**Background**

A specialist maker of survey and inspection aircraft needs a folding industrial quadcopter UAV. Dealers sell it to survey, inspection and utility crews. They carry cameras, sensors and slung loads to site in a van, and work from small clearings. Dealers also do the repairs.

**Goals**

- Carry 10 kg of payload with a take-off mass below 25 kg, the limit of the crews' permits.
- Hover for 15 minutes with that payload.
- Land under control at full load after any one motor stops.
- Keep rotor vibration away from payloads of 5 to 10 kg.
- Measure no more than 2.2 m across the turning rotors.
- Stow, propellers on, in 1,200 x 1,050 x 600 mm.
- Fold and unfold by hand, with no loose parts. A folded arm stays put when the craft is carried on its side.
- Leave 280 mm of height for the payload on level ground.
- Survive a level touchdown at 1 m/s with full load.

**Constraints**

- Supply: 12-cell lithium packs, 44.4 V nominal, to suit the crews' chargers. The pack is changed without tools.
- Payloads bolt on by four M4 screws on 100 x 60 mm, and slung loads by a central M8. They plug into a four-pole M8 socket that gives battery voltage and a CAN bus.
- The craft works in light rain and dust.
- A dealer changes an arm, a leg or the main electronics with hand tools, without opening a glued or sealed seam.
- Volume is 150 a year. The maker is a machining and sheet-metal shop. It lays up no composites, and the volume doesn't pay for injection or casting moulds.

The designer's answer:

**1. What each arm, leg and mount must bear**

The mass budget is 10.45 kg ready to fly without payload. Metal decks and plastic shells may bring that to about 12 kg, so I size for 22 kg at take-off.

- Hover: 22 x 9.81 / 4 = 54 N an arm. For gusts and climb I want twice that, and take 115 N.
- Fold joint: 115 N x 0.356 m = 41 N m.
- Payload: 98 N steady. I take 10 g for a hard landing, or 981 N.
- Battery: 3.85 kg at 3 g fore and aft, 113 N.
- Touchdown: ½ x 22 kg x (1 m/s)² = 11 J.

**2. Two rotors on each arm, so that one may stop**

Four large single rotors would be lighter and more efficient, but one stopped motor leaves a corner with no lift. I put two 700 mm rotors on each axis, turning opposite ways. The survivor gives at least half of 115 N, about 57 N, against the 54 N that its corner carries in hover.

The rotor axes stand on a 1,265 mm diagonal, so the span is 1,965 mm. Neighbouring discs clear each other by about 194 mm.

Thrust and torque both follow speed squared. Full-load hover takes 3,900 x √(54/115) = 2,670 rpm and 2.4 x 54/115 = 1.13 N m. The 100 rpm/V motors are rated at 1.2 N m and peak at 2.4, with no reducer. Hover leaves 6% on an estimated mass, so their heat must be tested. Two 12 x 21 x 5 ball bearings carry each rotor.

**3. Arms that swing level**

Folded down, a pod would hang 356 + 45 = 401 mm below its hinge, which is 412 mm up. The 700 mm blades would then have to lie level, and would cross those of the next arm, whose hinge is 466 mm away. Folded up, the pod's far side would stand at 412 + 356 + 45 = 813 mm, above the 600 mm limit. So all four arms swing level, 105° anticlockwise, round the body. With the blades turned to their stowed angles, the craft takes 1,045 x 935 mm and is 530 mm high.

The upright pin sits 11 mm beside the arm's axis. That leaves an 18 mm way for the leads next to its bush.

**4. A joint meant to have no play in flight**

A cross pin needs clearance. A play of 0.1 mm over a 40 mm joint becomes 0.9 mm at the rotor. I use a union collar on M42 x 1.5: it draws the arm's shoulder against the fork in 11 mm, about 7.3 turns. Tightened by hand, it doesn't yet keep the faces closed in flight. Unscrewed, it slides on to a stop screw, 45 mm in all, and stays on the arm.

Three disc springs press the hinge lug on a phenolic washer, set to 5.25 N m. A folded arm on its side needs about 3.3 N m.

The tube is bought carbon, 35 x 1.5. Under 115 N it bends 115 x 356³ / (3 x 130,000 x 22,190) = 0.6 mm. A 25 x 1.5 tube would bend 2.9 times as far.

**5. A box frame between the arms**

At full thrust each fork puts 115 x 0.476 / 0.0615 = 890 N into each deck. One 3 mm plate has a thousandth of the bending stiffness of two 1.5 mm plates 60 mm apart, so I use two decks of 7075. Six 6061 webs join them. The 7075 forks stand between them on two flanges each, with tenons in the decks' slots to take shear.

**6. A payload that hangs soft**

The payload plate hangs by four hangers on silicone bushes of 8.5 N/mm. The load only presses them: 98 / 34 = 2.9 mm, less 0.3 mm of preload. Against the craft's own mass, 10 kg swings at about 13 Hz, while the rotors turn at 44 Hz. A rigid mount would pass that on.

The bushes stand on the 1.5 mm belly cover, 17.5 mm from the posts that hold it, which keeps its bending short. At 981 N a bush would sink 245 / 8.5 = 29 mm, but it is 20 mm high. So it bottoms, and the cover's strength under that blow must still be worked out.

**7. A sealed body with two doors**

The body is two formed PC-ABS halves, split in the plane of the arms so that they close round the forks. A nut on each neck clamps them on an O-ring. The seam is sealed and stays shut.

- The hatch passes the pack, the flight controller and the battery socket. Its two hinges hold 0.36 N m against about 0.1 N m of hatch weight.
- The belly opening, 166 x 130 mm, passes the power board, radio, receiver and arm plugs.

**8. Legs**

Legs straight down from their brackets would stand about 276 mm apart and tip at 18°, taking the weight at arm height. Splayed 25° they stand 628 mm apart and tip sideways at 37°. The payload face is 315 mm above the floor, 312 mm loaded.

Struts and skids are bought carbon tube, 25 mm. Brackets, sockets and blocks are 7075.

**9. Leads inside the arm**

An outside loop would catch and leak. One 12 AWG pair and two throttle pairs run through fork and tube, with two loose turns that give 40 mm for the fold's 28 mm. Crimped splices at the pod feed both speed controllers. The pack's 8 AWG leads reach the board through a keyed anti-spark plug.

**Making, at 150 a year**

- Shells and hatch: vacuum formed, so the sides lean for release; cut out, drilled and painted.
- Decks, webs, payload plate, belly cover: laser cut; threads tapped in jigs.
- Battery tray: laser cut and folded.
- Forks, knuckles, pod and leg sockets: turned first, then milled. Collars: turned and fluted.
- Motor plates, leg blocks, brackets and tees: milled, with inside corners to suit the cutter.
- Pod caps, battery guide, seam strips: sintered nylon, with no mould.
- Gaskets, pads, cable grommets: cut from foam sheet.
- Bought: motors, propellers, controllers, avionics, battery, carbon tubes, hinges, springs, bushes and connectors.

**Assembly and service**

1. Build, wire and test each arm on the bench; bond and bolt the legs.
2. Fit forks, leg blocks, webs, tray and posts to the lower deck. Close with the upper deck.
3. Fit both shells, seal the seam, run on the neck nuts.
4. Fit the electronics through the two openings.
5. Bolt on the legs. Draw in the arm plugs, pin the arms, plug them into the board.
6. Fit belly cover, battery and hatch. Propellers go on last.

To change an arm, remove the belly cover, unplug the arm, slide back its collar and unscrew its pin. A leg comes off with two bolts.

**Check against the brief**

The model that follows lacks a catch on each collar. That, the collar's preload, the belly cover's strength and the test of the control after a motor stops hold up its release.

- 10 kg payload below 25 kg: met, about 22 kg; the first craft must be weighed, since it may exceed the 10.45 kg budget.
- 15 minutes' hover: to be tested. 22 Ah x 0.8 / 60 A = 17.6 minutes, with the current estimated. If the motors need the full 1.13 N m at 85% efficiency, they draw about 67 A, which leaves 15.8 minutes.
- One motor stopped: to be tested, and doubtful on a nearly empty pack. 57 N against 54 N is thin, and at 36 V the motors stay below 3,600 rpm, where half a pair's thrust is 49 N. So I have the flight controller then also stop the opposite arm's rotor that turns the other way, and land at once: six rotors at 216 / 6 = 36 N keep the craft level and free of yaw, at about 3,090 rpm and 1.5 N m. No signal comes back from the motors, so it must tell by tilt and yaw which one stopped, and the test must show that too.
- Payload isolation: to be tested. 5 kg swings at about 16 Hz and 10 kg at 13 Hz, well below the rotors.
- Span 2.2 m: met, 1,965 mm.
- Stowed size: met, 1,045 x 935 x 530 mm. The blades must be parked by hand for the swing and turned on afterwards; as parked, the folded craft takes 1,259 x 956 mm.
- Folding by hand, no loose parts: open. The collars stay on their arms and the swing takes 5.25 / 0.356 = 15 N at the pod, but hand torque doesn't clamp the joint enough.
- Folded arm stays put: to be tested. Two disc springs would have only 6% in hand. The third raises the friction to 3.5 x 3/2 = 5.25 N m, 59% over the 3.3 N m needed.
- 280 mm under the body: met, 312 mm.
- Touchdown at 1 m/s: to be tested. Two legs at 1,400 N absorb the 11 J, and the work of the weight as it sinks, if they spring 9 to 10 mm. On a slippery floor each leg bolt then takes about 15 kN, close to what stainless M6 bears. The leg bolts are therefore plated 10.9 steel, which bears 2 x 20.1 x 0.6 x 1,040 = 25 kN in double shear. A 2 m/s landing is a crash.
- 12-cell supply, tool-free pack change: met, 44.4 V; latch, straps and plug open by hand.
- Payload screws, M8 and socket: met, four M4 on 100 x 60 mm, a central M8 and four poles.
- Light rain and dust: to be tested.
- Dealer repairs without opening a sealed seam: met, by the two openings and outside screws.
- 150 a year without moulds for injection or casting: met, with formed shells and sintered nylon.

Besides the belly cover, two weak spots remain. Hand torque of 3 N m gives the collar only about 0.4 kN of preload, and 41 N m would need about 6.5 kN to keep the stop faces closed all round. Beyond that the collar's lip and thread carry the bending, even in hover, where 54 x 0.356 = 19 N m would need 3 kN. The collar needs a clamp that gives the preload by hand, or the open joint's strength and stiffness must be worked out. The bending can also work the collar loose, and the arm could fold in flight: each collar needs a sprung catch that only a finger releases. That need is missed. Still to be worked out are where the catch sits, how it holds the collar at whatever angle it comes tight, and how it lets the collar unscrew and slide back 45 mm. I estimate the arms' first mode at 55 Hz in flight, so a hard climb crosses it. The frame's twist is softer, about 22 Hz. Open stop faces would lower the arms' mode. The flight controller must avoid dwelling at these speeds, or joint and frame be stiffened; a vibration test must settle both.

design.py (build123d, millimetres) builds the pieces and their assembly, and ends with product, the parts list, where each made piece names the folder of its shop programs. Its other words: bodies: what moves as one, the first standing still; joins: how the copies of a body hold; joints: a tree, each at 0 in the pose drawn; stops: copies that meet at the end of a range; cables: drawn only; order: each copy with the way it comes from, and how far; show: about six seconds of the product at work; slings: cloth or cord fast to two bodies; yearly: how many are made in a year; spec: the ratings, loads, sizes and flows of such a product; drives: what moves each axis; tools: tool points with their payload; balances: it walks, flies, swims or balances. Part 1 of 3:

FILE: design.py
"""Folding industrial multirotor: four arms, eight rotors in coaxial pairs, 12-cell supply, 10 kg payload."""

import functools
import math
from collections import namedtuple

from build123d import *


Bore = namedtuple("Bore", "at along d depth kind", defaults=["plain"])  # kind: plain, tapped (through) or blind (tapped)
UP, DOWN, X, Y, BACK_X, BACK_Y = (0, 0, 1), (0, 0, -1), (1, 0, 0), (0, 1, 0), (-1, 0, 0), (0, -1, 0)
FOOTED = (Align.CENTER, Align.CENTER, Align.MIN)
CORNERS = [(1, 1), (-1, 1), (-1, -1), (1, -1)]
PITCH = {2.5: 0.45, 3: 0.5, 4: 0.7, 5: 0.8, 6: 1, 8: 1.25}
CORE = {2.5: 2.05, 3: 2.5, 4: 3.3, 5: 4.2, 6: 5, 8: 6.8}
CLEAR = {2.5: 2.9, 3: 3.4, 4: 4.5, 6: 6.6, 8: 8.5}


def sin(degrees):
    return math.sin(math.radians(degrees))


def cos(degrees):
    return math.cos(math.radians(degrees))


def four(x, y):
    return [(sx * x, sy * y) for sx, sy in CORNERS]


# ---- Layout. The nose is at -x; heights in the body count from the plane of the arms.
DIAGONAL, ARM_Z, ARM_ANGLE, ARM_LENGTH = 1265, 412, 53, 356
HINGE_X = DIAGONAL / 2 * cos(45) - ARM_LENGTH * cos(ARM_ANGLE)
HINGE_Y = DIAGONAL / 2 * sin(45) - ARM_LENGTH * sin(ARM_ANGLE)
AZIMUTHS = [ARM_ANGLE, 180 - ARM_ANGLE, 180 + ARM_ANGLE, 360 - ARM_ANGLE]
ROOTS = [Location((x, y, 0), (0, 0, a)) for (x, y), a in zip(four(HINGE_X, HINGE_Y), AZIMUTHS)]

# ---- Shell and hatch. Rows: height, half length, half width, corner radius, tilt of the skin.
WALL, END_R = 1.4, 300
SEAM = (0, 207, 111, 60, 0)
UPPER_CREASE, LOWER_CREASE = (48, 204.5, 108.5, 57.5, 20), (-48, 204.5, 108.5, 57.5, -25)
SHOULDER, TOP, BELLY = (61, 190, 104, 58, 40), (69.5, 168, 95, 59, 70), (-84, 168, 84, 48, -70)
CREASE_R, BELLY_R, RIM_R, FOOT_R = 5, 12, 3.5, 2
DRAFT = math.degrees(math.atan2(SEAM[2] - UPPER_CREASE[2], UPPER_CREASE[0]))
RIM = [(68, 151.5, 82.5, 46.5, 17), (84, 147.5, 78.5, 42.5, 52)]  # raised rim under the hatch
OPENING, GASKET_OUT, GASKET_IN, GASKET_T = (136, 66.5, 56), (144.5, 75.5, 40), (138.5, 69.5, 34), 4  # soft foam, 6 kPa at its 30% squeeze
HATCH_TOP = 88.2
HATCH = [(71, 160, 91, 55, 0), (81.5, 159, 90, 54, 30), (HATCH_TOP, 150, 81, 45, 72)]
DISH, DISH_R = [(HATCH_TOP, 131, 62, 36, 80), (HATCH_TOP - 2.5, 124, 55, 29, 80)], 16
STUB_END, STUB_NECK, STUB_D, STUB_BLEND = -34, -45, 43, 16
STUB_FLARE = [(-63, 26), (-85, 33), (-111, 38)]  # along the arm, radius
ANTENNA_X, ANTENNA_Z, ANTENNA_D, ANTENNA_H, ANTENNA_STUD, ANTENNA_WASHER = 184, 74.5, 28, 43, 12, (8.4, 24, 2)
STRIP_T, STRIP_LOW, STRIP_HIGH, SIDE_STRIP, SIDE_STRIP_X, END_STRIP_ARC = 1.5, 7, 5, 100, 66, 12
HATCH_AXIS_Y, HATCH_AXIS_Z, HATCH_HINGE_X, HATCH_OPEN = -95, 73.5, 53, 110
HINGE_LENGTH, HINGE_BARREL, LEAF_T, LEAF_SCREW_X, LEAF_SCREW_IN, LEAF_SCREW_UP = 30, 5.4, 1, 11.5, 8, 3
NUT_PLATE_W, NUT_PLATE_T, GLUE_LINE = 6.5, 3, 0.1  # behind each leaf
SKIRT_LEAN = math.degrees(math.atan2(HATCH[0][2] - HATCH[1][2], HATCH[1][0] - HATCH[0][0]))
SKIRT_OFF = (-HATCH_AXIS_Y - HATCH[0][2]) * cos(SKIRT_LEAN) + (HATCH_AXIS_Z - HATCH[0][0]) * sin(SKIRT_LEAN)
# A turn-button behind the hatch enters a slot in its skirt; an O-ring presses it up against its washer and holds it set
LATCH_Y, LATCH_Z, LATCH_L, LATCH_W, LATCH_T, LATCH_RAMP, LATCH_SLOT, LATCH_BOSS = 98, 76, 27, 12, 2, 1.5, (29, 3), (18, 16)
LATCH_POST_D, LATCH_COLLAR, LATCH_PIVOT, LATCH_PLAY, RING_CORD, RING_GAP, WASHER_M4 = 11.5, 8, 6, 0.15, 1.5, 1.25, (4.3, 9, 0.8)
LATCH_LENGTH, SLOT_FLOOR = LATCH_Z + LATCH_T - TOP[0], LATCH_Z - 0.03
LIP_X, LIP, LIP_FOOT = 37, (30, 10, 2), (1.5, 8)  # a finger lip on the skirt beside the latch
# A cord at the nose comes taut as the hatch reaches its open angle, and takes a push on it
CORD_D, CORD_X, CORD_DECK_Y, CORD_LUG_Y, CORD_LUG_D, CORD_LUG_T, CORD_EYE, CORD_DROP = 2, -104, 55, 20, 38, 1.5, (10, 6, 8), 4.5
CORD_LUG_Z = DISH[1][0] - WALL - GLUE_LINE
DRAINS, DRAIN_D = [(-110, 0), (110, 0)], 3  # for dew, and for rain that falls in at a battery change
TAIL_Z, TAIL_ANGLE, BUTTON_WASHER, DUST_CAP = -40, 5, (8, 13, 1), (12, 6)  # safety button and payload socket, side by side in the tail
LINK_ANTENNAS, LINK_ANTENNA = [(-177, 0), (177, 0)], (16, 28)  # they hang from the lower deck, and send through the shell
# A screwed cover in the belly gives the way to the board with its fuse and plugs, and to the radio and the receiver
BELLY_OPENING, COVER_LAP, COVER_T, COVER_GASKET_T, COVER_GAP = (166, 130, 30), 7, 1.5, 3, 2.1
COVER_TOP = BELLY[0] - COVER_GAP

# ---- Frame: two decks with the forks, leg blocks and six webs between them
DECK_T, DECK_GAP, DECK_PLAN = 1.5, 60, (200, 104, 53)
DECK_TOP = DECK_GAP / 2 + DECK_T
DECK_WINDOW, LIGHTENING = [(100, 38), (140, 38), (166, 12)], (32, 28)  # half of a way in the lower deck; a window in the upper
WEB_T, WEB_PITCH, WEB_POST, WEB_BAR = 5, 50, 7, 3.5
TENON_W, TENON_H, TENON_PLAY = 10, 1.4, 0.15  # tenons stand in slots of the decks, and take the shear off the screws
WEBS = [*(Pos(x, y) for x, y in four(67, 71.5)), *(Pos(x, 0) * Rot(0, 0, 90) for x in (-189, 189))]
SHELL_POSTS, PAYLOAD_POSTS = four(122, 56), four(75, 45)
POST_D, PAYLOAD_POST_D = 6, 8
SHELL_POST, PAYLOAD_POST = RIM[1][0] - WALL - DECK_TOP, -COVER_TOP - DECK_TOP
BATTERY, TRAY_T, TRAY_W, TRAY_LIP, TRAY_BEND, PAD_T = (190, 124, 76), 1, 110, 18, 1.5, 5
BATTERY_Z, TRAY_INSIDE, HANDLE, HANDLE_T = -DECK_GAP / 2 + TRAY_T + PAD_T, BATTERY[0] + 5, (22, 110, 23), 2.5
GUIDE, GUIDE_R, GUIDE_WALL, GUIDE_LEDGE, GUIDE_LOW, GUIDE_HIGH, GUIDE_FLARE = (BATTERY[0] + 4, BATTERY[1] + 5), 5, 1.2, 0.8, 10, 8, 2.5
STRAP_X, STRAP_W, STRAP_T = 50, 20, 1.2
BOARD, BOARD_T, BOARD_R, BOARD_HOLES, STANDOFF = (124, 92), 2, 4, four(30, 40), 10
BOARD_FACE = -DECK_GAP / 2 - STANDOFF - BOARD_T
PAD_X, XT60_Y, THROTTLE_Y, MAIN_Y, PAYLOAD_PLUG = 54, 23.5, 37.5, 8, (16, 36)  # where the leads meet the board
LOOM_X, THROTTLE_LOOM_X = -51.5, -58.2
XT60, XT60_NOSE, XT60_BODY, XT60_PITCH, XT60_HOLE = (15.5, 8.2, 16), (13.6, 6.6, 8), (-1.9, 7.4), 7.2, 2.7  # XT60PW socket and XT60 plug of an arm
TERMINAL, TERMINAL_HOLE, LUG, LUG_BARREL = (11, 8), 6.4, (12, 1.2), (8.5, 9, 24)  # for the battery's leads; barrel: diameter, from, to
# The flight controller stands on dampers on a base, whose two screws lie in the hatch's opening
PILOT_X, PILOT, DAMPER_PITCH, DAMPER_D, DAMPER_H, DAMPER_STUD, DAMPER_TAP = -136, (44, 38, 22), (36, 48), 10, 8, 4, 4
BASE_TOP, BASE_SCREWS = DECK_TOP + DECK_T, [(DAMPER_PITCH[0] / 2, -37), (DAMPER_PITCH[0] / 2, 37)]
PILOT_Z, DAMPERS = BASE_TOP + DAMPER_H + DECK_T, four(DAMPER_PITCH[0] / 2, DAMPER_PITCH[1] / 2)
MODULE_Y, MODULE_Z, MODULE, MODULE_PITCH, EAR_T = 61, -DECK_GAP / 2 - STANDOFF, (44, 26, 14), 52, 3
PORT, PORT_Y, PORT_Z = (2, 7, 6), 7, 9  # sockets of the avionics: depth, width, height
SOCKET_X, SOCKET, SOCKET_PITCH, PLUG, PLUG_NOSE, PLUG_KEY, CONTACT_D, CONTACT_Y = 122, (19, 32, 14), 44, (15, 28, 26), 12, 3.5, 8, 6.5
# The payload plate hangs by four hangers on soft bushes that stand on the cover, so its load only presses them. At 8.5 N/mm each, 10 kg sag 2.6 mm
# and swing at 13 Hz, 5 kg at 16 Hz; the rotors hover at 33 to 44. Under 1 kg the plate stays drawn up against its rubber washers
PAYLOAD_T, PAYLOAD_RIB, PAYLOAD_EYE, PAYLOAD_BOSS, PAYLOAD_WASHER = 8, 6, 18, 11, (7, 18, 1.5)
PAYLOAD_HOLES, HANGERS = four(50, 30), four(60, 36)  # 4 x M4 for the payload, and M8 in the middle for a sling, all 8 deep
ISOLATOR_D, ISOLATOR_BORE, ISOLATOR_NECK, ISOLATOR_FREE, ISOLATOR_H = 20, 10, 13, 20, 19.7
HANGER_D, HANGER_HEAD, HANGER_PILOT, HANGER_BORE = 7, 2, 2, 4.2
PAYLOAD_TOP = COVER_TOP - COVER_T - PAYLOAD_WASHER[2]
PAYLOAD_Z, HANGER_L = PAYLOAD_TOP - PAYLOAD_T, COVER_TOP + ISOLATOR_H + HANGER_HEAD - PAYLOAD_TOP
CLINCH = (4.2, 6.3, 1.5)  # hardened M3 self-clinching nuts: hole, body, height
RISER_X, SIDE_WAYS, DECK_SLOT = -106, [(-101, -87), (-101, 87), (101, 87)], (18, 8)  # the leads of the avionics pass the upper deck here
DECK_WAYS = [Pos(RISER_X, 0), *(Pos(x, y) * Rot(0, 0, 90) for x, y in SIDE_WAYS)]

# ---- Arm fold, hidden by its collar. x runs out along the arm from the stop faces. All four arms swing level and
# anticlockwise round the body, each on an upright pin beside its axis
TUBE_D, TUBE_WALL, RIVET_HOLE, RIVET_GRIP = 35, 1.5, 3.1, 3.7
FOLD, PIN_Y, PIN_D, PIN_HEAD, PIN_THREAD, PIN_PLAY, PIN_TOP, PIN_TIP, PIN_KEY = 105, 11, 6, 8, 5, 0.03, 13, -14.5, (4, 3.5)
NOSE_D, EAR_R, EAR_FILLET, EAR_SLOPE, CHEEK_R, LUG_W, SLOT_W, SLOT_DEPTH = 40.2, 7, 3, 25, 9.6, 11, 15, 12
BUSH_D, BUSH_PRESS, BUSH_LENGTH, BUSH_TOP = 8, 0.03, 12, 5  # its lower end carries the friction washer
# The pin's head presses three nested disc springs 0.2 down, and they press the lug onto a friction washer with 1.8 kN.
# It is set to 5.25 N m at the arm and locked with threadlocker; with the craft on its side, a folded arm's weight gives 3.3
DISC_SPRING, DISC_CONE, DISC_STACK, FRICTION_WASHER = (6.2, 12.5, 0.7), 0.3, 2.2, (BUSH_D, 2 * EAR_R, (SLOT_W - LUG_W) / 2)
PIN_SEAT, PIN_STEP, PIN_THREAD_END = LUG_W / 2 + DISC_STACK, -5, -6.5
SLOT_TOP = PIN_SEAT + 0.5  # the fork's slot reaches half of SLOT_W below the arm's axis, and higher above it for the springs
# The fork is a cone that fills the shell's neck, and stands on flanges between decks 60 apart. This lifts the arms' first bending mode
# to about 55 Hz in flight, a quarter over the rotors' speed in a fully loaded hover
FORK_FLANGES, FLANGE_T, FLANGE_W, FLANGE_D, FLANGE_BLEND, FLANGE_SCREW = (-139, -101), 8, 34, 54.6, 6.5, 12.5
FORK_END, FORK_NECK, FORK_BARREL, FORK_CONE, FORK_FLOOR, FORK_WAY = FORK_FLANGES[0] - FLANGE_T / 2, 39, 54, (-47, -84), -17, 20
FORK_BORE, BARREL_BORE, BORE_CONE = 27, 50, (-42, -88)
ROOT_SEAL = (-38.5, 4, 35.4)  # groove: middle, width, diameter
THREAD_D, THREAD_PITCH, THREAD_FROM, THREAD_TO = 42, 1.5, -33.6, -18  # M42 x 1.5 6g on the fork
NECK_NUT_FROM, NECK_NUT_TO, NECK_NUT_BORE = -38, -29.5, STUB_D + 0.2  # its skirt shuts the split neck on the root seal; the collar traps it
# The collar is a union nut: its lip draws the knuckle's shoulder toward the fork, so that the stop faces are clamped shut
COLLAR_FROM, COLLAR_STEP, COLLAR_TO, COLLAR_D, RING_D, COLLAR_NOSE, SHOULDER_X = -29, -6, 17.5, 46, 56, (9, 43), 12.5
COLLAR_BORE, COLLAR_LIP, COLLAR_RELIEF, COLLAR_TRAVEL = NOSE_D + 0.2, TUBE_D + 0.4, (-16, 3, 42.4), 45
LOCK_SEAL = (15.3, 2, 37.5)  # in the lip; it drags on the tube against unscrewing
FLUTES, FLUTE_R, FLUTE_AT = 12, 5, 29
PLUG_END, PLUG_D, PLUG_BORE, PLUG_FLOOR, KNUCKLE_WAY, LINER_WALL = 72, 31.7, 27.5, 14, 18, 1.2
ARM_WIRES = [(4.2, "red", 4), (4.2, "black", -0.3), (1.8, "grey", -3.3), (1.8, "grey", -5.1)]  # diameter, colour, height; stacked, so that they bend alike
WIRE_Y, WIRE_PLUG_D, WIRE_PLUG_T, WIRE_SLOT, WIRE_SLIT, COIL_X, COIL_R, COIL_PITCH = -4.5, 21, 5, (12.2, 4.2), 2.5, 95, 9.5, 75
STOP_SCREW_X = COLLAR_TO + COLLAR_TRAVEL + 4.5 / 2
PARKED, STOWED = [-5, 12, -5, 12], [0, 35, 0, 35]  # each arm's blades, in degrees to the arm: while the arms swing, and in the case

# ---- Pod: x along the arm from the rotor axis
POD_R, POD_H, POD_W, SIDE_T, SIDE_CHAMFER, EDGE_R, CAP_WALL, CAP_SCREW_X = 45, 66, 46, 3, 0.6, 1, 1.6, 37
PLATE_L, PLATE_T, PLATE_FLOOR, PLATE_SCREW_X, PLATE_VENT = 60, 7, 3, 22, 22
PLATE_POCKETS, LEAD_X, LEAD_SLOT = [(35, 42), (57, 28)], -23.5, (18, 8)  # the slot's grommet passes the motor's plug
BLOCK_FROM, BLOCK_TO, BLOCK_SCREW_Z, BLOCK_WAY = -34, -27, 15, 30
SLEEVE_END, SLEEVE_D, SLEEVE_BORE, TUBE_SEAT, SLEEVE_PIN_X = -82, 39, 35.2, -29, -48
BLOCK_H, BLOCK_X, PLATE_SCREW_Z = POD_H - 2 * PLATE_T, (BLOCK_FROM + BLOCK_TO) / 2, (POD_H - PLATE_T) / 2
TUBE_LENGTH = ARM_LENGTH + TUBE_SEAT - SHOULDER_X
FIN_SLOTS, FIN_PITCH, FIN_SLOT, FIN_DEPTH, FIN_BAND = 5, 5.8, (52, 4), 1.8, (31, 0.8)
ESC, ESC_PITCH, ESC_EAR = (40, 28, 9), 46, 2.5
# Each controller has two sockets that face the pod's open end: an XT30 (2+2) for supply and throttle, and an MR30 for its motor
LEAD_PLUG, LEAD_NOSE, PHASE_PLUG, PHASE_NOSE, ESC_SOCKET_X, ESC_SOCKET_Z = (13.5, 5.2, 8), (11.5, 3.6, 6), (13.2, 5.4, 8), (10.5, 4, 6), 12, 8
# Two crimped Y-splices share the arm's supply between its controllers; a foam holder in the tube's end grips them
SPLICE, SPLICE_X, SPLICE_Z, HOLDER_D, HOLDER_T, PAIRS_Z = (6.5, 26), -52, (8.5, 0), 33, 12, -7.5
LAMP_D, LAMP_L, LAMP_ANGLE = 8, 9, 28  # low in the pod's cap
MOTOR_D, MOTOR_H, MOTOR_PCD, PROP_PCD, PROP_PILOT = 85, 30, 36, 20, 10  # 8108 motor: 4 x M4 on 36, 4 x M3 on 20
MOTOR_HOLES, PROP_HOLES = four(MOTOR_PCD / 2 * cos(45), MOTOR_PCD / 2 * sin(45)), four(PROP_PCD / 2 * cos(45), PROP_PCD / 2 * sin(45))
MOTOR_BEARING, MOTOR_BEARING_Z, SLOTS, POLES = (12, 21, 5), (1.5, 17), 36, 42  # 6801 ZZ
HUB_D, HUB_T, WASHER_D, WASHER_T = 30, 7, 28, 2
BLADE = [(10, 10, -10, 0, 6.4), (30, 13, -14, 4, 6.4), (55, 15, -26, 14, 6), (80, 16, -41, 18, 5.4), (105, 17, -47, 17, 5),
         (150, 17, -42, 13, 4.6), (200, 16, -35, 10, 4), (250, 15, -27, 8, 3.4), (300, 12, -18, 7, 2.8), (330, 9, -12, 6, 2.2),
         (350, 2, -7, 6, 1.4)]  # radius, leading edge, trailing edge, pitch angle, thickness
CAMBER = 0.035  # of the chord; a pair gives 115 N at 3,900 rpm
SPINS = [1, -1, -1, 1, 1, -1, -1, 1]  # upper and lower rotor of each arm; 1 is anticlockwise from above; four of each hand, or it could not fly
BLADE_ANGLES = [103, 0, -5, 75, 103, -3, -6, 72]

# ---- Legs. Along the strut, lengths count from the skid's axis
TRACK, SPLAY, LEG_D, STRUT_WALL, SKID_WALL = 628, 25, 25, 1.5, 1
SKID_LENGTH, SKID_SLEEVE_D, SKID_SLEEVE, SKID_SLEEVE_X = 500, 35, 120, 133
SKID_SLEEVE_WALL = (SKID_SLEEVE_D - LEG_D + 1) / 2
TEE_D, TEE_R, TEE_BLEND, TEE_LENGTH, TEE_HEIGHT, TEE_BORE, TEE_BOLT_Z = 28.5, 12, 8, 64, 42, 25.2, 31
STRUT_FROM, STRUT_TO = 15, 395
LEG_SOCKET_FROM, LEG_SOCKET_TO, LEG_SOCKET_D, LEG_SOCKET_BORE, LEG_PIN_Z = 359, 402, 29, 25.2, 374
TONGUE, LEG_BOLTS, LEG_BOLT_HOLE, LEAD_IN = 16, (409, 425), 6.1, 0.4
BRACKET_BACK, BRACKET_FLOOR, BRACKET_FRONT, BRACKET_LOW, BRACKET_HIGH = 112, 118, 150, -60, 1
BRACKET_W, BRACKET_SLOT, BRACKET_FLANGE_W, BRACKET_FLANGE_T, BRACKET_SCREWS = 23, 16.2, 50, 3, (-38, -9)
BRACKET_THROAT = (-LEG_SOCKET_D / 2 - 2, LEG_SOCKET_TO + 0.3)
LEG_BLOCK_W, LEG_BLOCK_IN, LEG_BLOCK_STEP, LEG_BLOCK_FACE, LEG_BLOCK_LOW, LEG_BLOCK_RAIL = 18, 70, 101, 113, -45, 7
LEG_BLOCK_SCREWS, LEG_BLOCK_WEB, LEG_TENON_Y, LEG_TENON = (78, 92), 4, 85, 6
LEG_NOTCH, BRACKET_SEAT = (LEG_BLOCK_W + 0.6, LEG_BLOCK_LOW - GLUE_LINE), LEG_BLOCK_W + 0.2
LEG = Pos(0, TRACK / 2, SKID_SLEEVE_D / 2 - ARM_Z) * Rot(SPLAY, 0, 0)


def point(place, *xyz):
    return tuple((place * Pos(*xyz)).position)


def way(place, *xyz):
    return tuple(Vector(point(place, *xyz)) - place.position)


def facing(at, normal):
    """A place whose z axis is the normal."""
    return Plane(at, z_dir=normal).location


def mouth(bore, out=0.0):
    """Where a screw's head bears that goes into this bore."""
    return facing(Vector(bore.at) - Vector(bore.along) * out, -Vector(bore.along))


def half_section(points, plane=Plane.XY):
    return plane * Face(Wire.make_polygon(points))


def drilled(bores):
    """The room that these holes take. A blind thread has two pitches of core hole under it."""
    rooms = []
    for at, along, d, depth, kind in bores:
        outline = [(0, -1), (d / 2, -1), (d / 2, depth), (0, depth)]
        if kind == "blind":
            core, floor = CORE[d] / 2, depth + 2 * PITCH[d]
            outline[3:] = [(core, depth), (core, floor), (0, floor + 0.6 * core)]
        rooms.append(Solid.revolve(half_section(outline, Plane.XZ), 360, Axis.Z).moved(facing(at, along)))
    return rooms


def rounded_polygon(points, radius):
    face = Face(Wire.make_polygon(points))
    face = face if face.normal_at().Z > 0 else -face
    return face.fillet_2d(radius, face.vertices())


# ---- Holes, by piece
HATCH_HINGES = [Pos(s * HATCH_HINGE_X, HATCH_AXIS_Y, HATCH_AXIS_Z) for s in (-1, 1)]
SKIRT = Rot(-SKIRT_LEAN, 0, 0)
BUTTON, PAYLOAD_SOCKET = (Pos(SEAM[1] - END_R, 0) * Rot(0, 0, s * TAIL_ANGLE) * facing((END_R + TAIL_Z * sin(DRAFT) / cos(DRAFT), 0, TAIL_Z), (cos(DRAFT), 0, -sin(DRAFT)))
                          for s in (-1, 1))
LEAF_HOLES = [Bore(point(h, s * LEAF_SCREW_X, LEAF_SCREW_IN, TOP[0] - HATCH_AXIS_Z), DOWN, CLEAR[2.5], 3) for h in HATCH_HINGES for s in (-1, 1)]
FLAP_HOLES = [Bore(point(h * SKIRT, s * LEAF_SCREW_X, SKIRT_OFF, LEAF_SCREW_UP), way(SKIRT, 0, 1, 0), CLEAR[2.5], 3) for h in HATCH_HINGES for s in (-1, 1)]
NUT_PLATE_TAPS = [Bore((s * LEAF_SCREW_X, 0, NUT_PLATE_T), DOWN, 2.5, NUT_PLATE_T + 1, "tapped") for s in (-1, 1)]
SHELL_FIXINGS = [Bore((x, y, RIM[1][0]), DOWN, CLEAR[3], 3) for x, y in SHELL_POSTS]
UPPER_SHELL_HOLES = [*LEAF_HOLES, *SHELL_FIXINGS, Bore((0, LATCH_Y, TOP[0]), DOWN, CLEAR[4], 3),
                     *(Bore((s * ANTENNA_X, 0, ANTENNA_Z), DOWN, CLEAR[8], 3) for s in (-1, 1))]
LOWER_SHELL_HOLES = [*(Bore((x, y, BELLY[0]), UP, DRAIN_D, 3) for x, y in DRAINS), *(Bore((x, y, BELLY[0]), UP, CLEAR[3], 3) for x, y in SHELL_POSTS),
                     *(Bore(point(place, 0, 0, 0), way(place, 0, 0, -1), 8.2, 3) for place in (BUTTON, PAYLOAD_SOCKET))]
FORK_HOLES = [Bore((x, s * FLANGE_SCREW, z * DECK_GAP / 2), (0, 0, -z), 4, 11, "tapped") for z in (-1, 1) for x in FORK_FLANGES for s in (-1, 1)]
PIN_TAP = Bore((0, PIN_Y, -SLOT_W / 2), DOWN, PIN_THREAD, (NOSE_D - SLOT_W) / 2, "tapped")
KNUCKLE_HOLES = [Bore((-EAR_R, WIRE_Y, 0), (1, 0, 0), KNUCKLE_WAY, EAR_R + PLUG_FLOOR + 2), Bore((STOP_SCREW_X, 0, -PLUG_D / 2), UP, 2.5, 5, "tapped")]
TUBE_HOLES = [Bore((STOP_SCREW_X - SHOULDER_X, 0, -TUBE_D / 2), UP, CLEAR[2.5], 3), Bore((ARM_LENGTH + SLEEVE_PIN_X - SHOULDER_X, 0, -TUBE_D / 2), UP, RIVET_HOLE, 3)]
BLOCK_HOLES = [Bore((BLOCK_X, s * POD_W / 2, z * BLOCK_SCREW_Z), (0, -s, 0), 3, 5.8, "blind") for s in (1, -1) for z in (-1, 1)]
SLEEVE_PIN = Bore((SLEEVE_PIN_X, 0, -SLEEVE_D / 2), UP, RIVET_HOLE, 4)
PLATE_HOLES = [Bore((x, y, -PLATE_T / 2), (0, -math.copysign(1, y), 0), 3, 5.8, "blind") for x, y in four(PLATE_SCREW_X, POD_W / 2)]
SIDE_SCREWS = [(BLOCK_X, -BLOCK_SCREW_Z), (BLOCK_X, BLOCK_SCREW_Z), *four(PLATE_SCREW_X, PLATE_SCREW_Z)]
ESC_SCREWS = [(-ESC_PITCH / 2, 0), (ESC_PITCH / 2, 0)]
SIDE_TAPS = [Bore((x, y, SIDE_T), DOWN, 2.5, SIDE_T + 1, "tapped") for x, y in ESC_SCREWS]
LEG_BLOCK_HOLES = [*(Bore((0, y, z * DECK_GAP / 2), (0, 0, -z), 4, LEG_BLOCK_RAIL + 2, "tapped") for z in (-1, 1) for y in LEG_BLOCK_SCREWS),
                   *(Bore((0, LEG_BLOCK_FACE, z), (0, -1, 0), 6, 18, "tapped") for z in BRACKET_SCREWS)]
LAMP = Rot(0, LAMP_ANGLE, 0) * Pos(POD_R - 0.5, 0, 0) * Rot(0, 90, 0)
LEAD_SOCKET, PHASE_SOCKET = (Plane((ESC_SOCKET_X, s * ESC_SOCKET_Z, ESC[2] + LEAD_PLUG[0] / 2 + 0.1), x_dir=UP, z_dir=BACK_X).location for s in (-1, 1))
BRACKET_BOLTS = [point(LEG, 0, 0, z)[1:] for z in LEG_BOLTS]
LEG_PIN = Bore((0, -LEG_SOCKET_D / 2, LEG_PIN_Z - LEG_SOCKET_FROM), (0, 1, 0), RIVET_HOLE, 4)
TEE_BOLTS = [Bore((-TEE_D / 2, 0, TEE_BOLT_Z), (1, 0, 0), CLEAR[3], TEE_D + 1), Bore((0, -TEE_D / 2, 0), (0, 1, 0), CLEAR[3], TEE_D + 1)]
STRUT_HOLES = [Bore((-LEG_D / 2, 0, TEE_BOLT_Z - STRUT_FROM), (1, 0, 0), 3.2, LEG_D + 2), Bore((0, -LEG_D / 2, LEG_PIN_Z - STRUT_FROM), (0, 1, 0), RIVET_HOLE, 3)]
SKID_HOLES = [Bore((0, -LEG_D / 2, 0), (0, 1, 0), 3.2, LEG_D + 2)]
DECK_SCREWS = [point(root, x, s * FLANGE_SCREW, 0)[:2] for root in ROOTS for x in FORK_FLANGES for s in (-1, 1)] + [(0, s * y) for s in (1, -1) for y in LEG_BLOCK_SCREWS]
MODULE_SCREWS, SOCKET_SCREWS = four(MODULE_PITCH / 2, MODULE_Y), [(SOCKET_X, s * SOCKET_PITCH / 2) for s in (-1, 1)]
DECK_NUTS = [(PILOT_X + x, y) for x, y in BASE_SCREWS] + SOCKET_SCREWS
LOWER_DECK_SEATS, UPPER_DECK_SEATS, BASE_SEATS = ([Bore((x, y, DECK_T), DOWN, CLINCH[0], DECK_T + 1) for x, y in places] for places in (BOARD_HOLES + MODULE_SCREWS, DECK_NUTS, DAMPERS))
PAYLOAD_TAPS = [Bore((x, y, 0), UP, d, PAYLOAD_T + 2 * PITCH[d], "tapped") for d, places in ((4, PAYLOAD_HOLES + HANGERS), (8, [(0, 0)])) for x, y in places]
POST_THREAD = {3: 7.5, 4: 9}
WEB_HOLES = [Bore((k * WEB_PITCH, s * DECK_GAP / 2, WEB_T / 2), (0, -s, 0), 3, POST_THREAD[3], "blind") for s in (-1, 1) for k in (-1, 0, 1)]
WEB_SCREWS = [point(web, k * WEB_PITCH, 0, 0)[:2] for web in WEBS for k in (-1, 0, 1)]


def plan(half_length, half_width, corner, end=END_R):
    """The body's outline from above: straight sides, bowed ends, round corners."""
    cy = half_width - corner
    cx = half_length - end + math.sqrt((end - corner) ** 2 - cy**2)
    grow = end / (end - corner)
    tx, ty = half_length - end + (cx - half_length + end) * grow, cy * grow
    arcs = [((cx, -half_width), (tx, -ty), (cx, -cy)), ((tx, -ty), (tx, ty), (half_length - end, 0)), ((tx, ty), (cx, half_width), (cx, cy))]
    edges = []
    for s in (1, -1):
        edges.append(Edge.make_line((-s * cx, -s * half_width), (s * cx, -s * half_width)))
        for a, b, centre in ([Vector(*p) * s for p in arc] for arc in arcs):
            edges.append(Edge.make_three_point_arc(a, centre + ((a + b) / 2 - centre).normalized() * (a - centre).length, b))
    return Face(Wire(edges))


def level(row, inset):
    """A row's outline, that far under the skin."""
    z, half_length, half_width, corner, tilt = row
    down, inward = inset * sin(tilt), inset * cos(tilt)
    if abs(tilt) > 45:
        down, inward = math.copysign(inset, tilt), inward / abs(sin(tilt))
    return plan(half_length - inward, half_width - inward, corner - inward, END_R - inward).moved(Pos(0, 0, z - down))


def edges_on(part, outline):
    z = outline.center().Z
    return [e for e in part.edges() if all(abs((e @ t).Z - z) < 1e-3 for t in (0, 0.5, 1))]


def stub(side, inset, reach):
    """Half of the flared neck that an arm leaves the shell through, drawn on past its end by reach."""
    flare = [(STUB_NECK, STUB_D / 2 - inset), *((x, r - inset * 1.05) for x, r in STUB_FLARE)]
    with BuildPart() as part:
        with BuildSketch():
            with BuildLine():
                Spline(*flare, tangents=[(-1, 0), (-1, 0.1)])
                Polyline(flare[-1], (flare[-1][0], 0), (STUB_END + 2 * reach, 0), (STUB_END + reach, flare[0][1]), flare[0])
            make_face()
        revolve(axis=Axis.X, revolution_arc=180 * side)
    return part.part


def pedestal(foot_d, top_d, foot_z, top_z, inset):
    with BuildPart() as part:
        with Locations((0, 0, foot_z)):
            Cone(foot_d / 2 - inset, top_d / 2 - inset, top_z - inset - foot_z, align=FOOTED)
        fillet(part.edges().sort_by(Axis.Z)[-1], RIM_R - inset)
    return part.part


def rim(inset):
    with BuildPart() as part:
        loft([level(row, inset) for row in RIM])
        fillet(edges_on(part.part, level(RIM[1], inset)), RIM_R - inset)
    return part.part


@functools.cache
def shell_form(side, inset, reach):
    """The upper (1) or lower (-1) half of the body as a solid, that far under the skin."""
    crease = level(UPPER_CREASE if side > 0 else LOWER_CREASE, inset)
    crown = [level(row, inset) for row in ([SHOULDER, TOP] if side > 0 else [BELLY])]
    stubs = [stub(side, inset, reach).moved(root) for root in ROOTS]
    with BuildPart() as part:
        loft([level(SEAM, inset), crease], ruled=True)
        loft([crease, *crown])
        fillet(edges_on(part.part, crease), CREASE_R - inset)
        fillet(edges_on(part.part, crown[-1]), (CREASE_R if side > 0 else BELLY_R) - inset)
        hull = part.part
        add(stubs)
        fillet([e for e in new_edges(hull, *stubs, combined=part.part) if abs(e.center().Z) > 0.5], STUB_BLEND + inset)
        if side > 0:
            antenna = pedestal(ANTENNA_D + 9, ANTENNA_D + 4, UPPER_CREASE[0] + 1.5, ANTENNA_Z, inset)
            latch = pedestal(*LATCH_BOSS, UPPER_CREASE[0] + 4, TOP[0], inset)
            for boss in (rim(inset), antenna.moved(Pos(-ANTENNA_X, 0)), antenna.moved(Pos(ANTENNA_X, 0))):
                hull = part.part
                add(boss)
                fillet(new_edges(hull, boss, combined=part.part), FOOT_R + inset)
            add(latch.moved(Pos(0, LATCH_Y)))
    return part.part


def seam_land():
    """Inside both rims an upright land is routed for the strips"""
    return level(SEAM, WALL)


def make_upper_shell():
    with BuildPart() as part:
        add(shell_form(1, 0, 0))
        add(shell_form(1, WALL, WALL), mode=Mode.SUBTRACT)
        extrude(seam_land(), STRIP_HIGH + 0.5, dir=UP, mode=Mode.SUBTRACT)
        extrude(plan(*OPENING).moved(Pos(0, 0, TOP[0])), RIM[1][0], dir=UP, mode=Mode.SUBTRACT)
        add(drilled(UPPER_SHELL_HOLES), mode=Mode.SUBTRACT)
    return part.part


def belly_outline(grow):
    length, width, corner = BELLY_OPENING
    with BuildSketch() as sketch:
        RectangleRounded(length + 2 * grow, width + 2 * grow, corner + grow)
    return sketch.sketch


def make_lower_shell():
    with BuildPart() as part:
        add(shell_form(-1, 0, 0))
        add(shell_form(-1, WALL, WALL), mode=Mode.SUBTRACT)
        extrude(seam_land(), STRIP_LOW, dir=DOWN, mode=Mode.SUBTRACT)
        with Locations((0, SEAM[2], LEG_NOTCH[1]), (0, -SEAM[2], LEG_NOTCH[1])):
            Box(LEG_NOTCH[0], 14, -2 * LEG_NOTCH[1], align=FOOTED, mode=Mode.SUBTRACT)
        extrude(belly_outline(0).moved(Pos(0, 0, BELLY[0])), 2 * WALL, both=True, mode=Mode.SUBTRACT)
        add(drilled(LOWER_SHELL_HOLES), mode=Mode.SUBTRACT)
    return part.part


def make_belly_cover():
    """It is screwed to the payload posts, and carries the payload's bushes close beside them."""
    with BuildPart() as part:
        with BuildSketch():
            add(belly_outline(COVER_LAP))
            Circle(DRAIN_D / 2, mode=Mode.SUBTRACT)
            with Locations(*PAYLOAD_POSTS):
                Circle(CLEAR[4] / 2, mode=Mode.SUBTRACT)
            with Locations(*HANGERS):
                Circle(ISOLATOR_NECK / 2, mode=Mode.SUBTRACT)
        extrude(amount=COVER_T)
    return part.part


def make_cover_gasket():
    with BuildPart() as part:
        extrude(belly_outline(COVER_LAP - 1), COVER_GASKET_T)
        extrude(belly_outline(1), COVER_GASKET_T, mode=Mode.SUBTRACT)
    return part.part


@functools.cache
def hatch_form(inset):
    rows = [level(row, inset) for row in HATCH]
    with BuildPart() as part:
        loft(rows, ruled=True)
        fillet(edges_on(part.part, rows[1]) + edges_on(part.part, rows[2]), CREASE_R - 1 - inset)
        brim, floor = (level(row, inset) for row in DISH)
        loft([brim, floor], mode=Mode.SUBTRACT)
        fillet(edges_on(part.part, floor), DISH_R + inset)
        fillet([e for e in edges_on(part.part, brim) if e.distance_to(brim.outer_wire()) < 0.01], DISH_R - inset)
    return part.part


def make_hatch():
    with BuildPart() as part:
        add(hatch_form(0))
        add(hatch_form(WALL), mode=Mode.SUBTRACT)
        with Locations((0, LATCH_Y, SLOT_FLOOR)):
            Cylinder(LATCH_SLOT[0] / 2, LATCH_SLOT[1], align=FOOTED, mode=Mode.SUBTRACT)
        add(drilled(FLAP_HOLES), mode=Mode.SUBTRACT)
    return part.part


def make_hatch_lip():
    length, reach, thickness = LIP
    with BuildPart() as part:
        with BuildSketch(Plane.XY.offset(LIP_FOOT[1])):
            Rectangle(length, reach, align=(Align.CENTER, Align.MIN))
        extrude(amount=-thickness)
        fillet(part.edges().filter_by(Axis.Z).group_by(Axis.Y)[-1], reach / 2)
        Box(length, *LIP_FOOT, align=(Align.CENTER, Align.MIN, Align.MIN))
    return part.part


def make_gasket():
    with BuildPart() as part:
        extrude(plan(*GASKET_OUT), GASKET_T, dir=UP)
        extrude(plan(*GASKET_IN), GASKET_T, dir=UP, mode=Mode.SUBTRACT)
    return part.part


def strip_section():
    """Stands in the lower shell's land, and leads the upper shell down onto the seam."""
    return half_section([(0, -STRIP_LOW), (0, -0.5), (-GLUE_LINE / 2, -0.5), (-GLUE_LINE / 2, STRIP_HIGH - 2), (-0.7, STRIP_HIGH), (-STRIP_T, STRIP_HIGH), (-STRIP_T, -STRIP_LOW)], Plane.XZ)


def make_side_strip():
    with BuildPart() as part:
        extrude(strip_section(), SIDE_STRIP / 2, both=True)
    return part.part


def make_end_strip():
    centre = Axis((-END_R + WALL, 0, 0), UP)
    with BuildPart() as part:
        revolve(strip_section().rotate(centre, -END_STRIP_ARC / 2), centre, END_STRIP_ARC)
    return part.part


def make_hinge_leaf():
    """The half of a friction hinge that lies on the shell."""
    with BuildPart() as part:
        with Locations((0, 0, TOP[0] - HATCH_AXIS_Z)):
            Box(HINGE_LENGTH, LEAF_SCREW_IN + 3, LEAF_T, align=(Align.CENTER, Align.MIN, Align.MIN))
        for x in (-6, 6):
            with BuildSketch(Plane.YZ.offset(x)):
                Circle(HINGE_BARREL / 2)
                Rectangle(1.5, HATCH_AXIS_Z - TOP[0], align=(Align.MIN, Align.MAX))
            extrude(amount=2, both=True)
        Cylinder(1.2, 12, rotation=(0, 90, 0))
        with Locations((-LEAF_SCREW_X, LEAF_SCREW_IN), (LEAF_SCREW_X, LEAF_SCREW_IN)):
            Hole(1.35)
    return part.part


def make_hinge_flap():
    with BuildPart() as part:
        with BuildSketch(Plane.YZ):
            with Locations((SKIRT_OFF, -1)):
                Rectangle(LEAF_T, 7, align=(Align.MAX, Align.MIN))
        extrude(amount=HINGE_LENGTH / 2, both=True)
        with BuildSketch(Plane.YZ):
            Circle(HINGE_BARREL / 2)
            Rectangle(SKIRT_OFF, 2, align=(Align.MIN, Align.CENTER))
            Circle(1.22, mode=Mode.SUBTRACT)
        extrude(amount=3.95, both=True)
        with Locations(*(facing((s * LEAF_SCREW_X, 0, LEAF_SCREW_UP), (0, 1, 0)) for s in (-1, 1))):
            Hole(1.35)
    return part.part


def make_nut_plate():
    with BuildPart() as part:
        with BuildSketch():
            RectangleRounded(HINGE_LENGTH + 2, NUT_PLATE_W, 1)
        extrude(amount=NUT_PLATE_T)
        add(drilled(NUT_PLATE_TAPS), mode=Mode.SUBTRACT)
    return part.part


def make_cord_lug():
    with BuildPart() as part:
        Box(*CORD_EYE, align=(Align.CENTER, Align.CENTER, Align.MAX))
        fillet(part.edges().filter_by(Axis.Y).group_by(Axis.Z)[0], 3)
        Cylinder(CORD_LUG_D / 2, CORD_LUG_T, align=(Align.CENTER, Align.CENTER, Align.MAX))
        with Locations(facing((0, 0, -CORD_DROP), (0, 1, 0))):
            Hole(CORD_D / 2 + 0.2)
    return part.part


def make_cord():
    """Knotted under the deck and behind the lug's eye; its slack lies in a loop while the hatch is shut."""
    eye_y, eye_z, bend, knot = CORD_LUG_Y - CORD_EYE[1] / 2, CORD_LUG_Z - CORD_DROP, 6, (2.2, 3)
    opened = point(Pos(0, HATCH_AXIS_Y, HATCH_AXIS_Z) * Rot(HATCH_OPEN, 0, 0), 0, eye_y - HATCH_AXIS_Y, eye_z - HATCH_AXIS_Z)
    taut, low = math.dist(opened, (0, CORD_DECK_Y, DECK_TOP)), eye_z - 2 * bend
    turn = (low - bend - DECK_TOP + 1.5 * math.pi * bend + CORD_DECK_Y - bend + eye_y - taut) / 2
    with BuildPart() as part:
        with BuildLine(Plane.YZ) as path:
            Line((CORD_DECK_Y, DECK_GAP / 2), (CORD_DECK_Y, low - bend))
            CenterArc((CORD_DECK_Y - bend, low - bend), bend, 0, 90)
            Line((CORD_DECK_Y - bend, low), (turn, low))
            ThreePointArc((turn, low), (turn - bend, low + bend), (turn, eye_z))
            Line((turn, eye_z), (eye_y + CORD_EYE[1], eye_z))
        with BuildSketch(Plane((0, CORD_DECK_Y, DECK_GAP / 2))):
            Circle(CORD_D / 2)
        sweep(path=path.line)
        with Locations(facing((0, CORD_DECK_Y, DECK_GAP / 2), DOWN), facing((0, eye_y + CORD_EYE[1], eye_z), (0, 1, 0))):
            Cylinder(*knot, align=FOOTED)
    return part.part


def post_holes(length, thread):
    return [Bore((0, 0, 0), UP, thread, POST_THREAD[thread], "blind"), Bore((0, 0, length), DOWN, thread, POST_THREAD[thread], "blind")]


def post(d, length, thread):
    with BuildPart() as part:
        Cylinder(d / 2, length, align=FOOTED)
        chamfer(part.edges().filter_by(GeomType.CIRCLE), 0.3)
        add(drilled(post_holes(length, thread)), mode=Mode.SUBTRACT)
    return part.part


def latch_post_outline():
    """From the top down: pivot, collar inside the O-ring, foot."""
    collar, foot = LATCH_LENGTH - LATCH_T - LATCH_PLAY, LATCH_LENGTH - LATCH_T - RING_GAP
    return [(LATCH_LENGTH, LATCH_PIVOT / 2), (collar, LATCH_PIVOT / 2), (collar, LATCH_COLLAR / 2), (foot, LATCH_COLLAR / 2), (foot, LATCH_POST_D / 2), (0, LATCH_POST_D / 2)]


def make_latch_post():
    with BuildPart() as part:
        revolve(half_section([(0, LATCH_LENGTH), *((r, z) for z, r in latch_post_outline()), (0, 0)], Plane.XZ), Axis.Z)
        add(drilled([Bore((0, 0, 0), UP, 4, LATCH_LENGTH + 1, "tapped")]), mode=Mode.SUBTRACT)
    return part.part


def make_latch():
    """A finger holds the hatch down, and the bevel draws it the last 1.5 mm onto the gasket."""
    with BuildPart() as part:
        with BuildSketch():
            SlotOverall(LATCH_L, LATCH_W, rotation=90)
            Circle(LATCH_PIVOT / 2 + 0.12, mode=Mode.SUBTRACT)
        extrude(amount=LATCH_T)
        chamfer(part.faces().sort_by(Axis.Z)[0].outer_wire().edges(), LATCH_RAMP)
    return part.part


# ---- Frame
def mirrored(points, radius):
    return [rounded_polygon([(sx * x, sy * y) for x, y in points], radius) for sx, sy in CORNERS]


def deck_blank():
    with BuildSketch() as sketch:
        add(plan(*DECK_PLAN))
        with Locations(*DECK_SCREWS):
            Circle(CLEAR[4] / 2, mode=Mode.SUBTRACT)
        with Locations(*WEB_SCREWS, *SHELL_POSTS):
            Circle(CLEAR[3] / 2, mode=Mode.SUBTRACT)
        with Locations(*(root * Pos(x, 0) for root in ROOTS for x in FORK_FLANGES)):
            Rectangle(FLANGE_T + TENON_PLAY, TENON_W + TENON_PLAY, mode=Mode.SUBTRACT)
        with Locations((0, LEG_TENON_Y), (0, -LEG_TENON_Y)):
            Rectangle(LEG_BLOCK_W + TENON_PLAY, LEG_TENON + TENON_PLAY, mode=Mode.SUBTRACT)
    return sketch.sketch


def make_lower_deck():
    with BuildPart() as part:
        with BuildSketch():
            add(deck_blank())
            with Locations(*PAYLOAD_POSTS):
                Circle(CLEAR[4] / 2, mode=Mode.SUBTRACT)
            with Locations(*LINK_ANTENNAS):
                Circle(CLEAR[8] / 2, mode=Mode.SUBTRACT)
            with Locations(*(web * Pos(s * WEB_PITCH / 2, 0) for web in WEBS for s in (-1, 1))):
                Rectangle(TENON_W + TENON_PLAY, WEB_T + 2 * TENON_PLAY, mode=Mode.SUBTRACT)
            with Locations(*four(STRAP_X, (BATTERY[1] + STRAP_T) / 2)):
                RectangleRounded(STRAP_W + 0.6, 3, 0.8, mode=Mode.SUBTRACT)
            with Locations((0, DECK_PLAN[1]), (0, -DECK_PLAN[1])):
                Rectangle(LEG_BLOCK_W + 0.4, 2 * (DECK_PLAN[1] - LEG_BLOCK_STEP + 0.2), mode=Mode.SUBTRACT)
            for s in (-1, 1):  # ways for the leads
                add(rounded_polygon([(s * x, side * y) for side in (1, -1) for x, y in DECK_WINDOW[::side]], 6), mode=Mode.SUBTRACT)
            add(mirrored([(18, 79), (112, 79), (112, 96), (18, 96)], 6), mode=Mode.SUBTRACT)
            with GridLocations(58, 0, 3, 1):
                RectangleRounded(46, 62, 6, mode=Mode.SUBTRACT)
        extrude(amount=DECK_T)
        add(drilled(LOWER_DECK_SEATS), mode=Mode.SUBTRACT)
    return part.part


def guide_outline(grow):
    with BuildSketch() as sketch:
        RectangleRounded(GUIDE[0] + 2 * grow, GUIDE[1] + 2 * grow, GUIDE_R + grow)
    return sketch.sketch


def make_battery_guide():
    """Lines the upper deck's opening, so that the pack meets no metal edge, and leads it down between the tray's lips."""
    brim = Pos(0, 0, GUIDE_HIGH)
    with BuildPart() as part:
        extrude(guide_outline(GUIDE_WALL), -GUIDE_LOW)
        loft([guide_outline(GUIDE_WALL + GUIDE_LEDGE), guide_outline(GUIDE_WALL + GUIDE_FLARE).moved(brim)], ruled=True)
        extrude(guide_outline(0), -GUIDE_LOW, mode=Mode.SUBTRACT)
        loft([guide_outline(0), guide_outline(GUIDE_FLARE).moved(brim)], ruled=True, mode=Mode.SUBTRACT)
    return part.part


def make_upper_deck():
    with BuildPart() as part:
        with BuildSketch():
            add(deck_blank())
            add(guide_outline(GUIDE_WALL + GLUE_LINE), mode=Mode.SUBTRACT)
            with Locations((CORD_X, CORD_DECK_Y)):
                Circle(CORD_D / 2 + 0.3, mode=Mode.SUBTRACT)
            with Locations(*DECK_WAYS):
                SlotOverall(*DECK_SLOT, rotation=90, mode=Mode.SUBTRACT)
            with Locations((SOCKET_X, 0)):
                RectangleRounded(SOCKET[0] + 0.6, SOCKET[1] + 0.6, 2, mode=Mode.SUBTRACT)
            with Locations((PILOT_X, 0), (SOCKET_X + LIGHTENING[0], 0)):
                RectangleRounded(*LIGHTENING, 6, mode=Mode.SUBTRACT)
            with Locations(*((PILOT_X + x, y) for x, y in DAMPERS)):  # for the nuts under the controller's base
                Circle(CLINCH[1] / 2 + 0.5, mode=Mode.SUBTRACT)
        extrude(amount=DECK_T)
        add(drilled(UPPER_DECK_SEATS), mode=Mode.SUBTRACT)
    return part.part


def web_profile():
    """A truss that joins the decks into a box; the lower screws and the tenons are at -y."""
    near, far, half = WEB_POST / 2, WEB_PITCH - WEB_POST / 2, DECK_GAP / 2 - WEB_BAR
    slope = math.degrees(math.atan2(2 * half, far - near))
    dx, dy = WEB_BAR / 2 / sin(slope), WEB_BAR / 2 / cos(slope)
    windows = [[(near + dx, -half), (far, -half), (far, half - dy)], [(near, dy - half), (far - dx, half), (near, half)]]
    with BuildSketch() as sketch:
        Rectangle(2 * WEB_PITCH + WEB_POST, DECK_GAP)
        with Locations((-WEB_PITCH / 2, -DECK_GAP / 2), (WEB_PITCH / 2, -DECK_GAP / 2)):
            Rectangle(TENON_W, 2 * TENON_H)
        add([rounded_polygon([(s * x, y) for x, y in window], 1.5) for window in windows for s in (-1, 1)], mode=Mode.SUBTRACT)
    return sketch.sketch

def make_web():
    with BuildPart() as part:
        extrude(web_profile(), WEB_T)
        add(drilled(WEB_HOLES), mode=Mode.SUBTRACT)
    return part.part


def make_shell_post():
    return post(POST_D, SHELL_POST, 3)


def make_payload_post():
    return post(PAYLOAD_POST_D, PAYLOAD_POST, 4)


def make_battery_tray():
    with BuildPart() as part:
        with BuildSketch(Plane.XZ):
            RectangleRounded(TRAY_INSIDE + 2 * TRAY_T, 4 * TRAY_LIP, TRAY_BEND + TRAY_T, align=(Align.CENTER, Align.MIN))
            with Locations((0, TRAY_T)):
                RectangleRounded(TRAY_INSIDE, 4 * TRAY_LIP, TRAY_BEND, align=(Align.CENTER, Align.MIN), mode=Mode.SUBTRACT)
            Rectangle(2 * TRAY_INSIDE, 2 * TRAY_LIP, mode=Mode.INTERSECT)
        extrude(amount=TRAY_W / 2, both=True)
        extrude(tray_openings(CLEAR[4]), TRAY_T, dir=UP, mode=Mode.SUBTRACT)
    return part.part


def tray_openings(screw_hole):
    with BuildSketch() as sketch:
        with Locations(*PAYLOAD_POSTS):
            Circle(screw_hole / 2)
        with Locations(*BOARD_HOLES):
            Circle(2.5)
        with GridLocations(58, 0, 3, 1):
            RectangleRounded(46, 62, 6)
    return sketch.sketch


def make_battery_pad():
    with BuildPart() as part:
        with BuildSketch():
            RectangleRounded(BATTERY[0] - 6, TRAY_W - 2, 4)
            add(tray_openings(9), mode=Mode.SUBTRACT)
        extrude(amount=PAD_T)
    return part.part


def pilot_outline():
    with BuildSketch() as sketch:
        RectangleRounded(DAMPER_PITCH[0] + DAMPER_D, DAMPER_PITCH[1] + DAMPER_D, DAMPER_D / 2)
    return sketch.sketch


def make_pilot_tray():
    with BuildPart() as part:
        with BuildSketch():
            add(pilot_outline())
            Circle(12, mode=Mode.SUBTRACT)
            with Locations(*DAMPERS):
                Circle(CLEAR[3] / 2, mode=Mode.SUBTRACT)
        extrude(amount=DECK_T)
    return part.part


def make_pilot_base():
    (x, _), (_, y) = BASE_SCREWS
    with BuildPart() as part:
        with BuildSketch():
            add(pilot_outline())
            with Locations((x, 0)):
                SlotCenterToCenter(2 * y, DAMPER_D, rotation=90)
            RectangleRounded(*LIGHTENING, 6, rotation=90, mode=Mode.SUBTRACT)
            with Locations(*BASE_SCREWS):
                Circle(CLEAR[3] / 2, mode=Mode.SUBTRACT)
        extrude(amount=DECK_T)
        add(drilled(BASE_SEATS), mode=Mode.SUBTRACT)
    return part.part


def payload_outline():
    """Two ribs on edge cross from hanger to hanger."""
    with BuildSketch() as sketch:
        for x, y in HANGERS[:2]:
            Rectangle(2 * math.hypot(x, y), PAYLOAD_RIB, rotation=math.degrees(math.atan2(y, x)))
        with Locations(*HANGERS, (0, 0)):
            Circle(PAYLOAD_EYE / 2)
        with Locations(*PAYLOAD_HOLES):
            Circle(PAYLOAD_BOSS / 2)
        fillet(sketch.vertices().filter_by(lambda v: sum(e.geom_type == GeomType.LINE and e.distance_to(v) < 1e-6 for e in sketch.edges()) == 1), 3)
    return sketch.sketch


def make_payload_plate():
    """Nothing of the body reaches down to its face."""
    with BuildPart() as part:
        extrude(payload_outline(), PAYLOAD_T, dir=UP)
        add(drilled(PAYLOAD_TAPS), mode=Mode.SUBTRACT)
    return part.part


HANGER_NECK = HANGER_L - HANGER_HEAD
HANGER_OUTLINE = [(0, HANGER_D / 2), (HANGER_NECK - HANGER_PILOT, HANGER_D / 2), (HANGER_NECK - HANGER_PILOT, ISOLATOR_BORE / 2 - 0.5), (HANGER_NECK - HANGER_PILOT + 0.5, ISOLATOR_BORE / 2),
                  (HANGER_NECK, ISOLATOR_BORE / 2), (HANGER_NECK, ISOLATOR_D / 2), (HANGER_L, ISOLATOR_D / 2)]


def make_hanger():
    """Its head lies on the bush, and its shank hangs free in it."""
    with BuildPart() as part:
        revolve(half_section([(HANGER_BORE / 2, 0), *((r, z) for z, r in HANGER_OUTLINE), (HANGER_BORE / 2, HANGER_L)], Plane.XZ), Axis.Z)
    return part.part


def make_power_board():
    with BuildPart() as part:
        with BuildSketch():
            RectangleRounded(*BOARD, BOARD_R)
            with Locations(*BOARD_HOLES):
                Circle(1.6, mode=Mode.SUBTRACT)
            with Locations((PAD_X, MAIN_Y), (PAD_X, -MAIN_Y)):
                Circle(TERMINAL_HOLE / 2, mode=Mode.SUBTRACT)
            with Locations(*four(PAD_X, XT60_Y - XT60_PITCH / 2), *four(PAD_X, XT60_Y + XT60_PITCH / 2)):
                Circle(XT60_HOLE / 2, mode=Mode.SUBTRACT)
        extrude(amount=BOARD_T)
    return part.part


# ---- Arm fold
def ear_path(s):
    """Plan of the fork's (1) or knuckle's (-1) end: stop face, fillet, ear round the pin. The fork's ends in a flat, the knuckle's in a slope."""
    rise = math.sqrt((EAR_R + EAR_FILLET) ** 2 - EAR_FILLET**2)
    share, edge, slope = EAR_R / (EAR_R + EAR_FILLET), THREAD_D / 2, EAR_SLOPE if s < 0 else 0
    corner, meet = (0, PIN_Y - rise), (s * EAR_FILLET * share, PIN_Y - rise * share)
    leave = (s * EAR_R * sin(slope), PIN_Y + EAR_R * cos(slope))
    path = [Edge.make_line((0, -edge), corner), Edge.make_tangent_arc(corner, (0, 1), meet), Edge.make_three_point_arc(meet, (s * EAR_R, PIN_Y), leave)]
    if s < 0:
        return [*path, Edge.make_line(leave, (leave[0] + (edge - leave[1]) * cos(slope) / sin(slope), edge))]
    heel = (-SLOT_DEPTH - 0.5, leave[1])
    return [*path, Edge.make_line(leave, heel), Edge.make_tangent_arc(heel, (-1, 0), (heel[0] - EAR_FILLET, heel[1] + EAR_FILLET))]


def beyond_ears(s):
    path = ear_path(s)
    start, end = path[0] @ 0, path[-1] @ 1
    rest = Wire.make_polygon([end, (s * 20, end.Y), (s * 20, start.Y), start], close=False)
    return Face(Wire(path + rest.edges()))


def groove(middle, width, d, land):
    return [(middle - width / 2, land / 2), (middle - width / 2, d / 2), (middle + width / 2, d / 2), (middle + width / 2, land / 2)]


def flange_outline():
    """Seen along the arm: a rim round the barrel, and a foot toward each deck."""
    with BuildSketch() as sketch:
        Circle(FLANGE_D / 2)
        Rectangle(FLANGE_W, DECK_GAP + 2 * TENON_H)
        fillet([v for v in sketch.vertices() if abs(v.X) < FORK_BARREL / 2 - 1 and abs(v.Y) < DECK_GAP / 2], FLANGE_BLEND)
    return sketch.sketch


FORK_INSIDE = [(FORK_END, BARREL_BORE / 2), (BORE_CONE[1], BARREL_BORE / 2), (BORE_CONE[0], FORK_BORE / 2)]


def make_fork():
    outside = [(FORK_END, FORK_BARREL / 2), (FORK_CONE[1], FORK_BARREL / 2), (FORK_CONE[0], FORK_NECK / 2), *groove(*ROOT_SEAL, FORK_NECK), (THREAD_FROM, FORK_NECK / 2),
               (THREAD_FROM, THREAD_D / 2), (THREAD_TO - 1, THREAD_D / 2), (THREAD_TO, NOSE_D / 2), (EAR_R + 1, NOSE_D / 2)]
    inside = [*FORK_INSIDE, (FORK_FLOOR, FORK_BORE / 2), (FORK_FLOOR, FORK_WAY / 2), (EAR_R + 1, FORK_WAY / 2)]
    with BuildPart() as part:
        revolve(half_section(outside + inside[::-1]), Axis.X)
        with BuildSketch(*(Plane.YZ.offset(x) for x in FORK_FLANGES)):
            add(flange_outline())
            Circle(BARREL_BORE / 2 + 1, mode=Mode.SUBTRACT)
            with Locations(*four((FLANGE_W + TENON_W) / 2, DECK_GAP / 2 + TENON_H)):
                Rectangle(FLANGE_W, 2 * TENON_H, mode=Mode.SUBTRACT)
        extrude(amount=FLANGE_T / 2, both=True)
        extrude(beyond_ears(1), NOSE_D, both=True, mode=Mode.SUBTRACT)
        with Locations((-SLOT_DEPTH, 0, -SLOT_W / 2)):
            Box(2 * SLOT_DEPTH, 2 * NOSE_D, SLOT_W / 2 + SLOT_TOP, align=(Align.MIN, Align.CENTER, Align.MIN), mode=Mode.SUBTRACT)
        add(drilled([*FORK_HOLES, PIN_TAP, Bore((0, PIN_Y, NOSE_D / 2), DOWN, PIN_HEAD, NOSE_D / 2)]), mode=Mode.SUBTRACT)
    return part.part


FOLDED = Pos(0, PIN_Y) * Rot(0, 0, 90 - FOLD)


def cheek():
    """Room for the fork's ear, in plan. Its straight side lands on the ear's flat, and ends the fold."""
    with BuildSketch() as sketch:
        with Locations(FOLDED):
            Circle(CHEEK_R)
            Rectangle(2 * EAR_R, NOSE_D / 2, align=(Align.CENTER, Align.MIN))
    return sketch.sketch


def make_knuckle():
    outline = [(-EAR_R - 1, 0), (-EAR_R - 1, NOSE_D / 2), (SHOULDER_X, NOSE_D / 2), (SHOULDER_X, PLUG_D / 2), (PLUG_END - 0.6, PLUG_D / 2),
               (PLUG_END, PLUG_D / 2 - 0.6), (PLUG_END, PLUG_BORE / 2), (PLUG_FLOOR, PLUG_BORE / 2), (PLUG_FLOOR, 0)]
    with BuildPart() as part:
        revolve(half_section(outline), Axis.X)
        extrude(beyond_ears(-1), NOSE_D, both=True, mode=Mode.SUBTRACT)
        for s in (-1, 1):
            extrude(cheek().moved(Pos(0, 0, s * LUG_W / 2)), NOSE_D, dir=(0, 0, s), mode=Mode.SUBTRACT)
        with Locations((0, PIN_Y)):
            Hole(BUSH_D / 2)
        add(drilled(KNUCKLE_HOLES), mode=Mode.SUBTRACT)
    return part.part
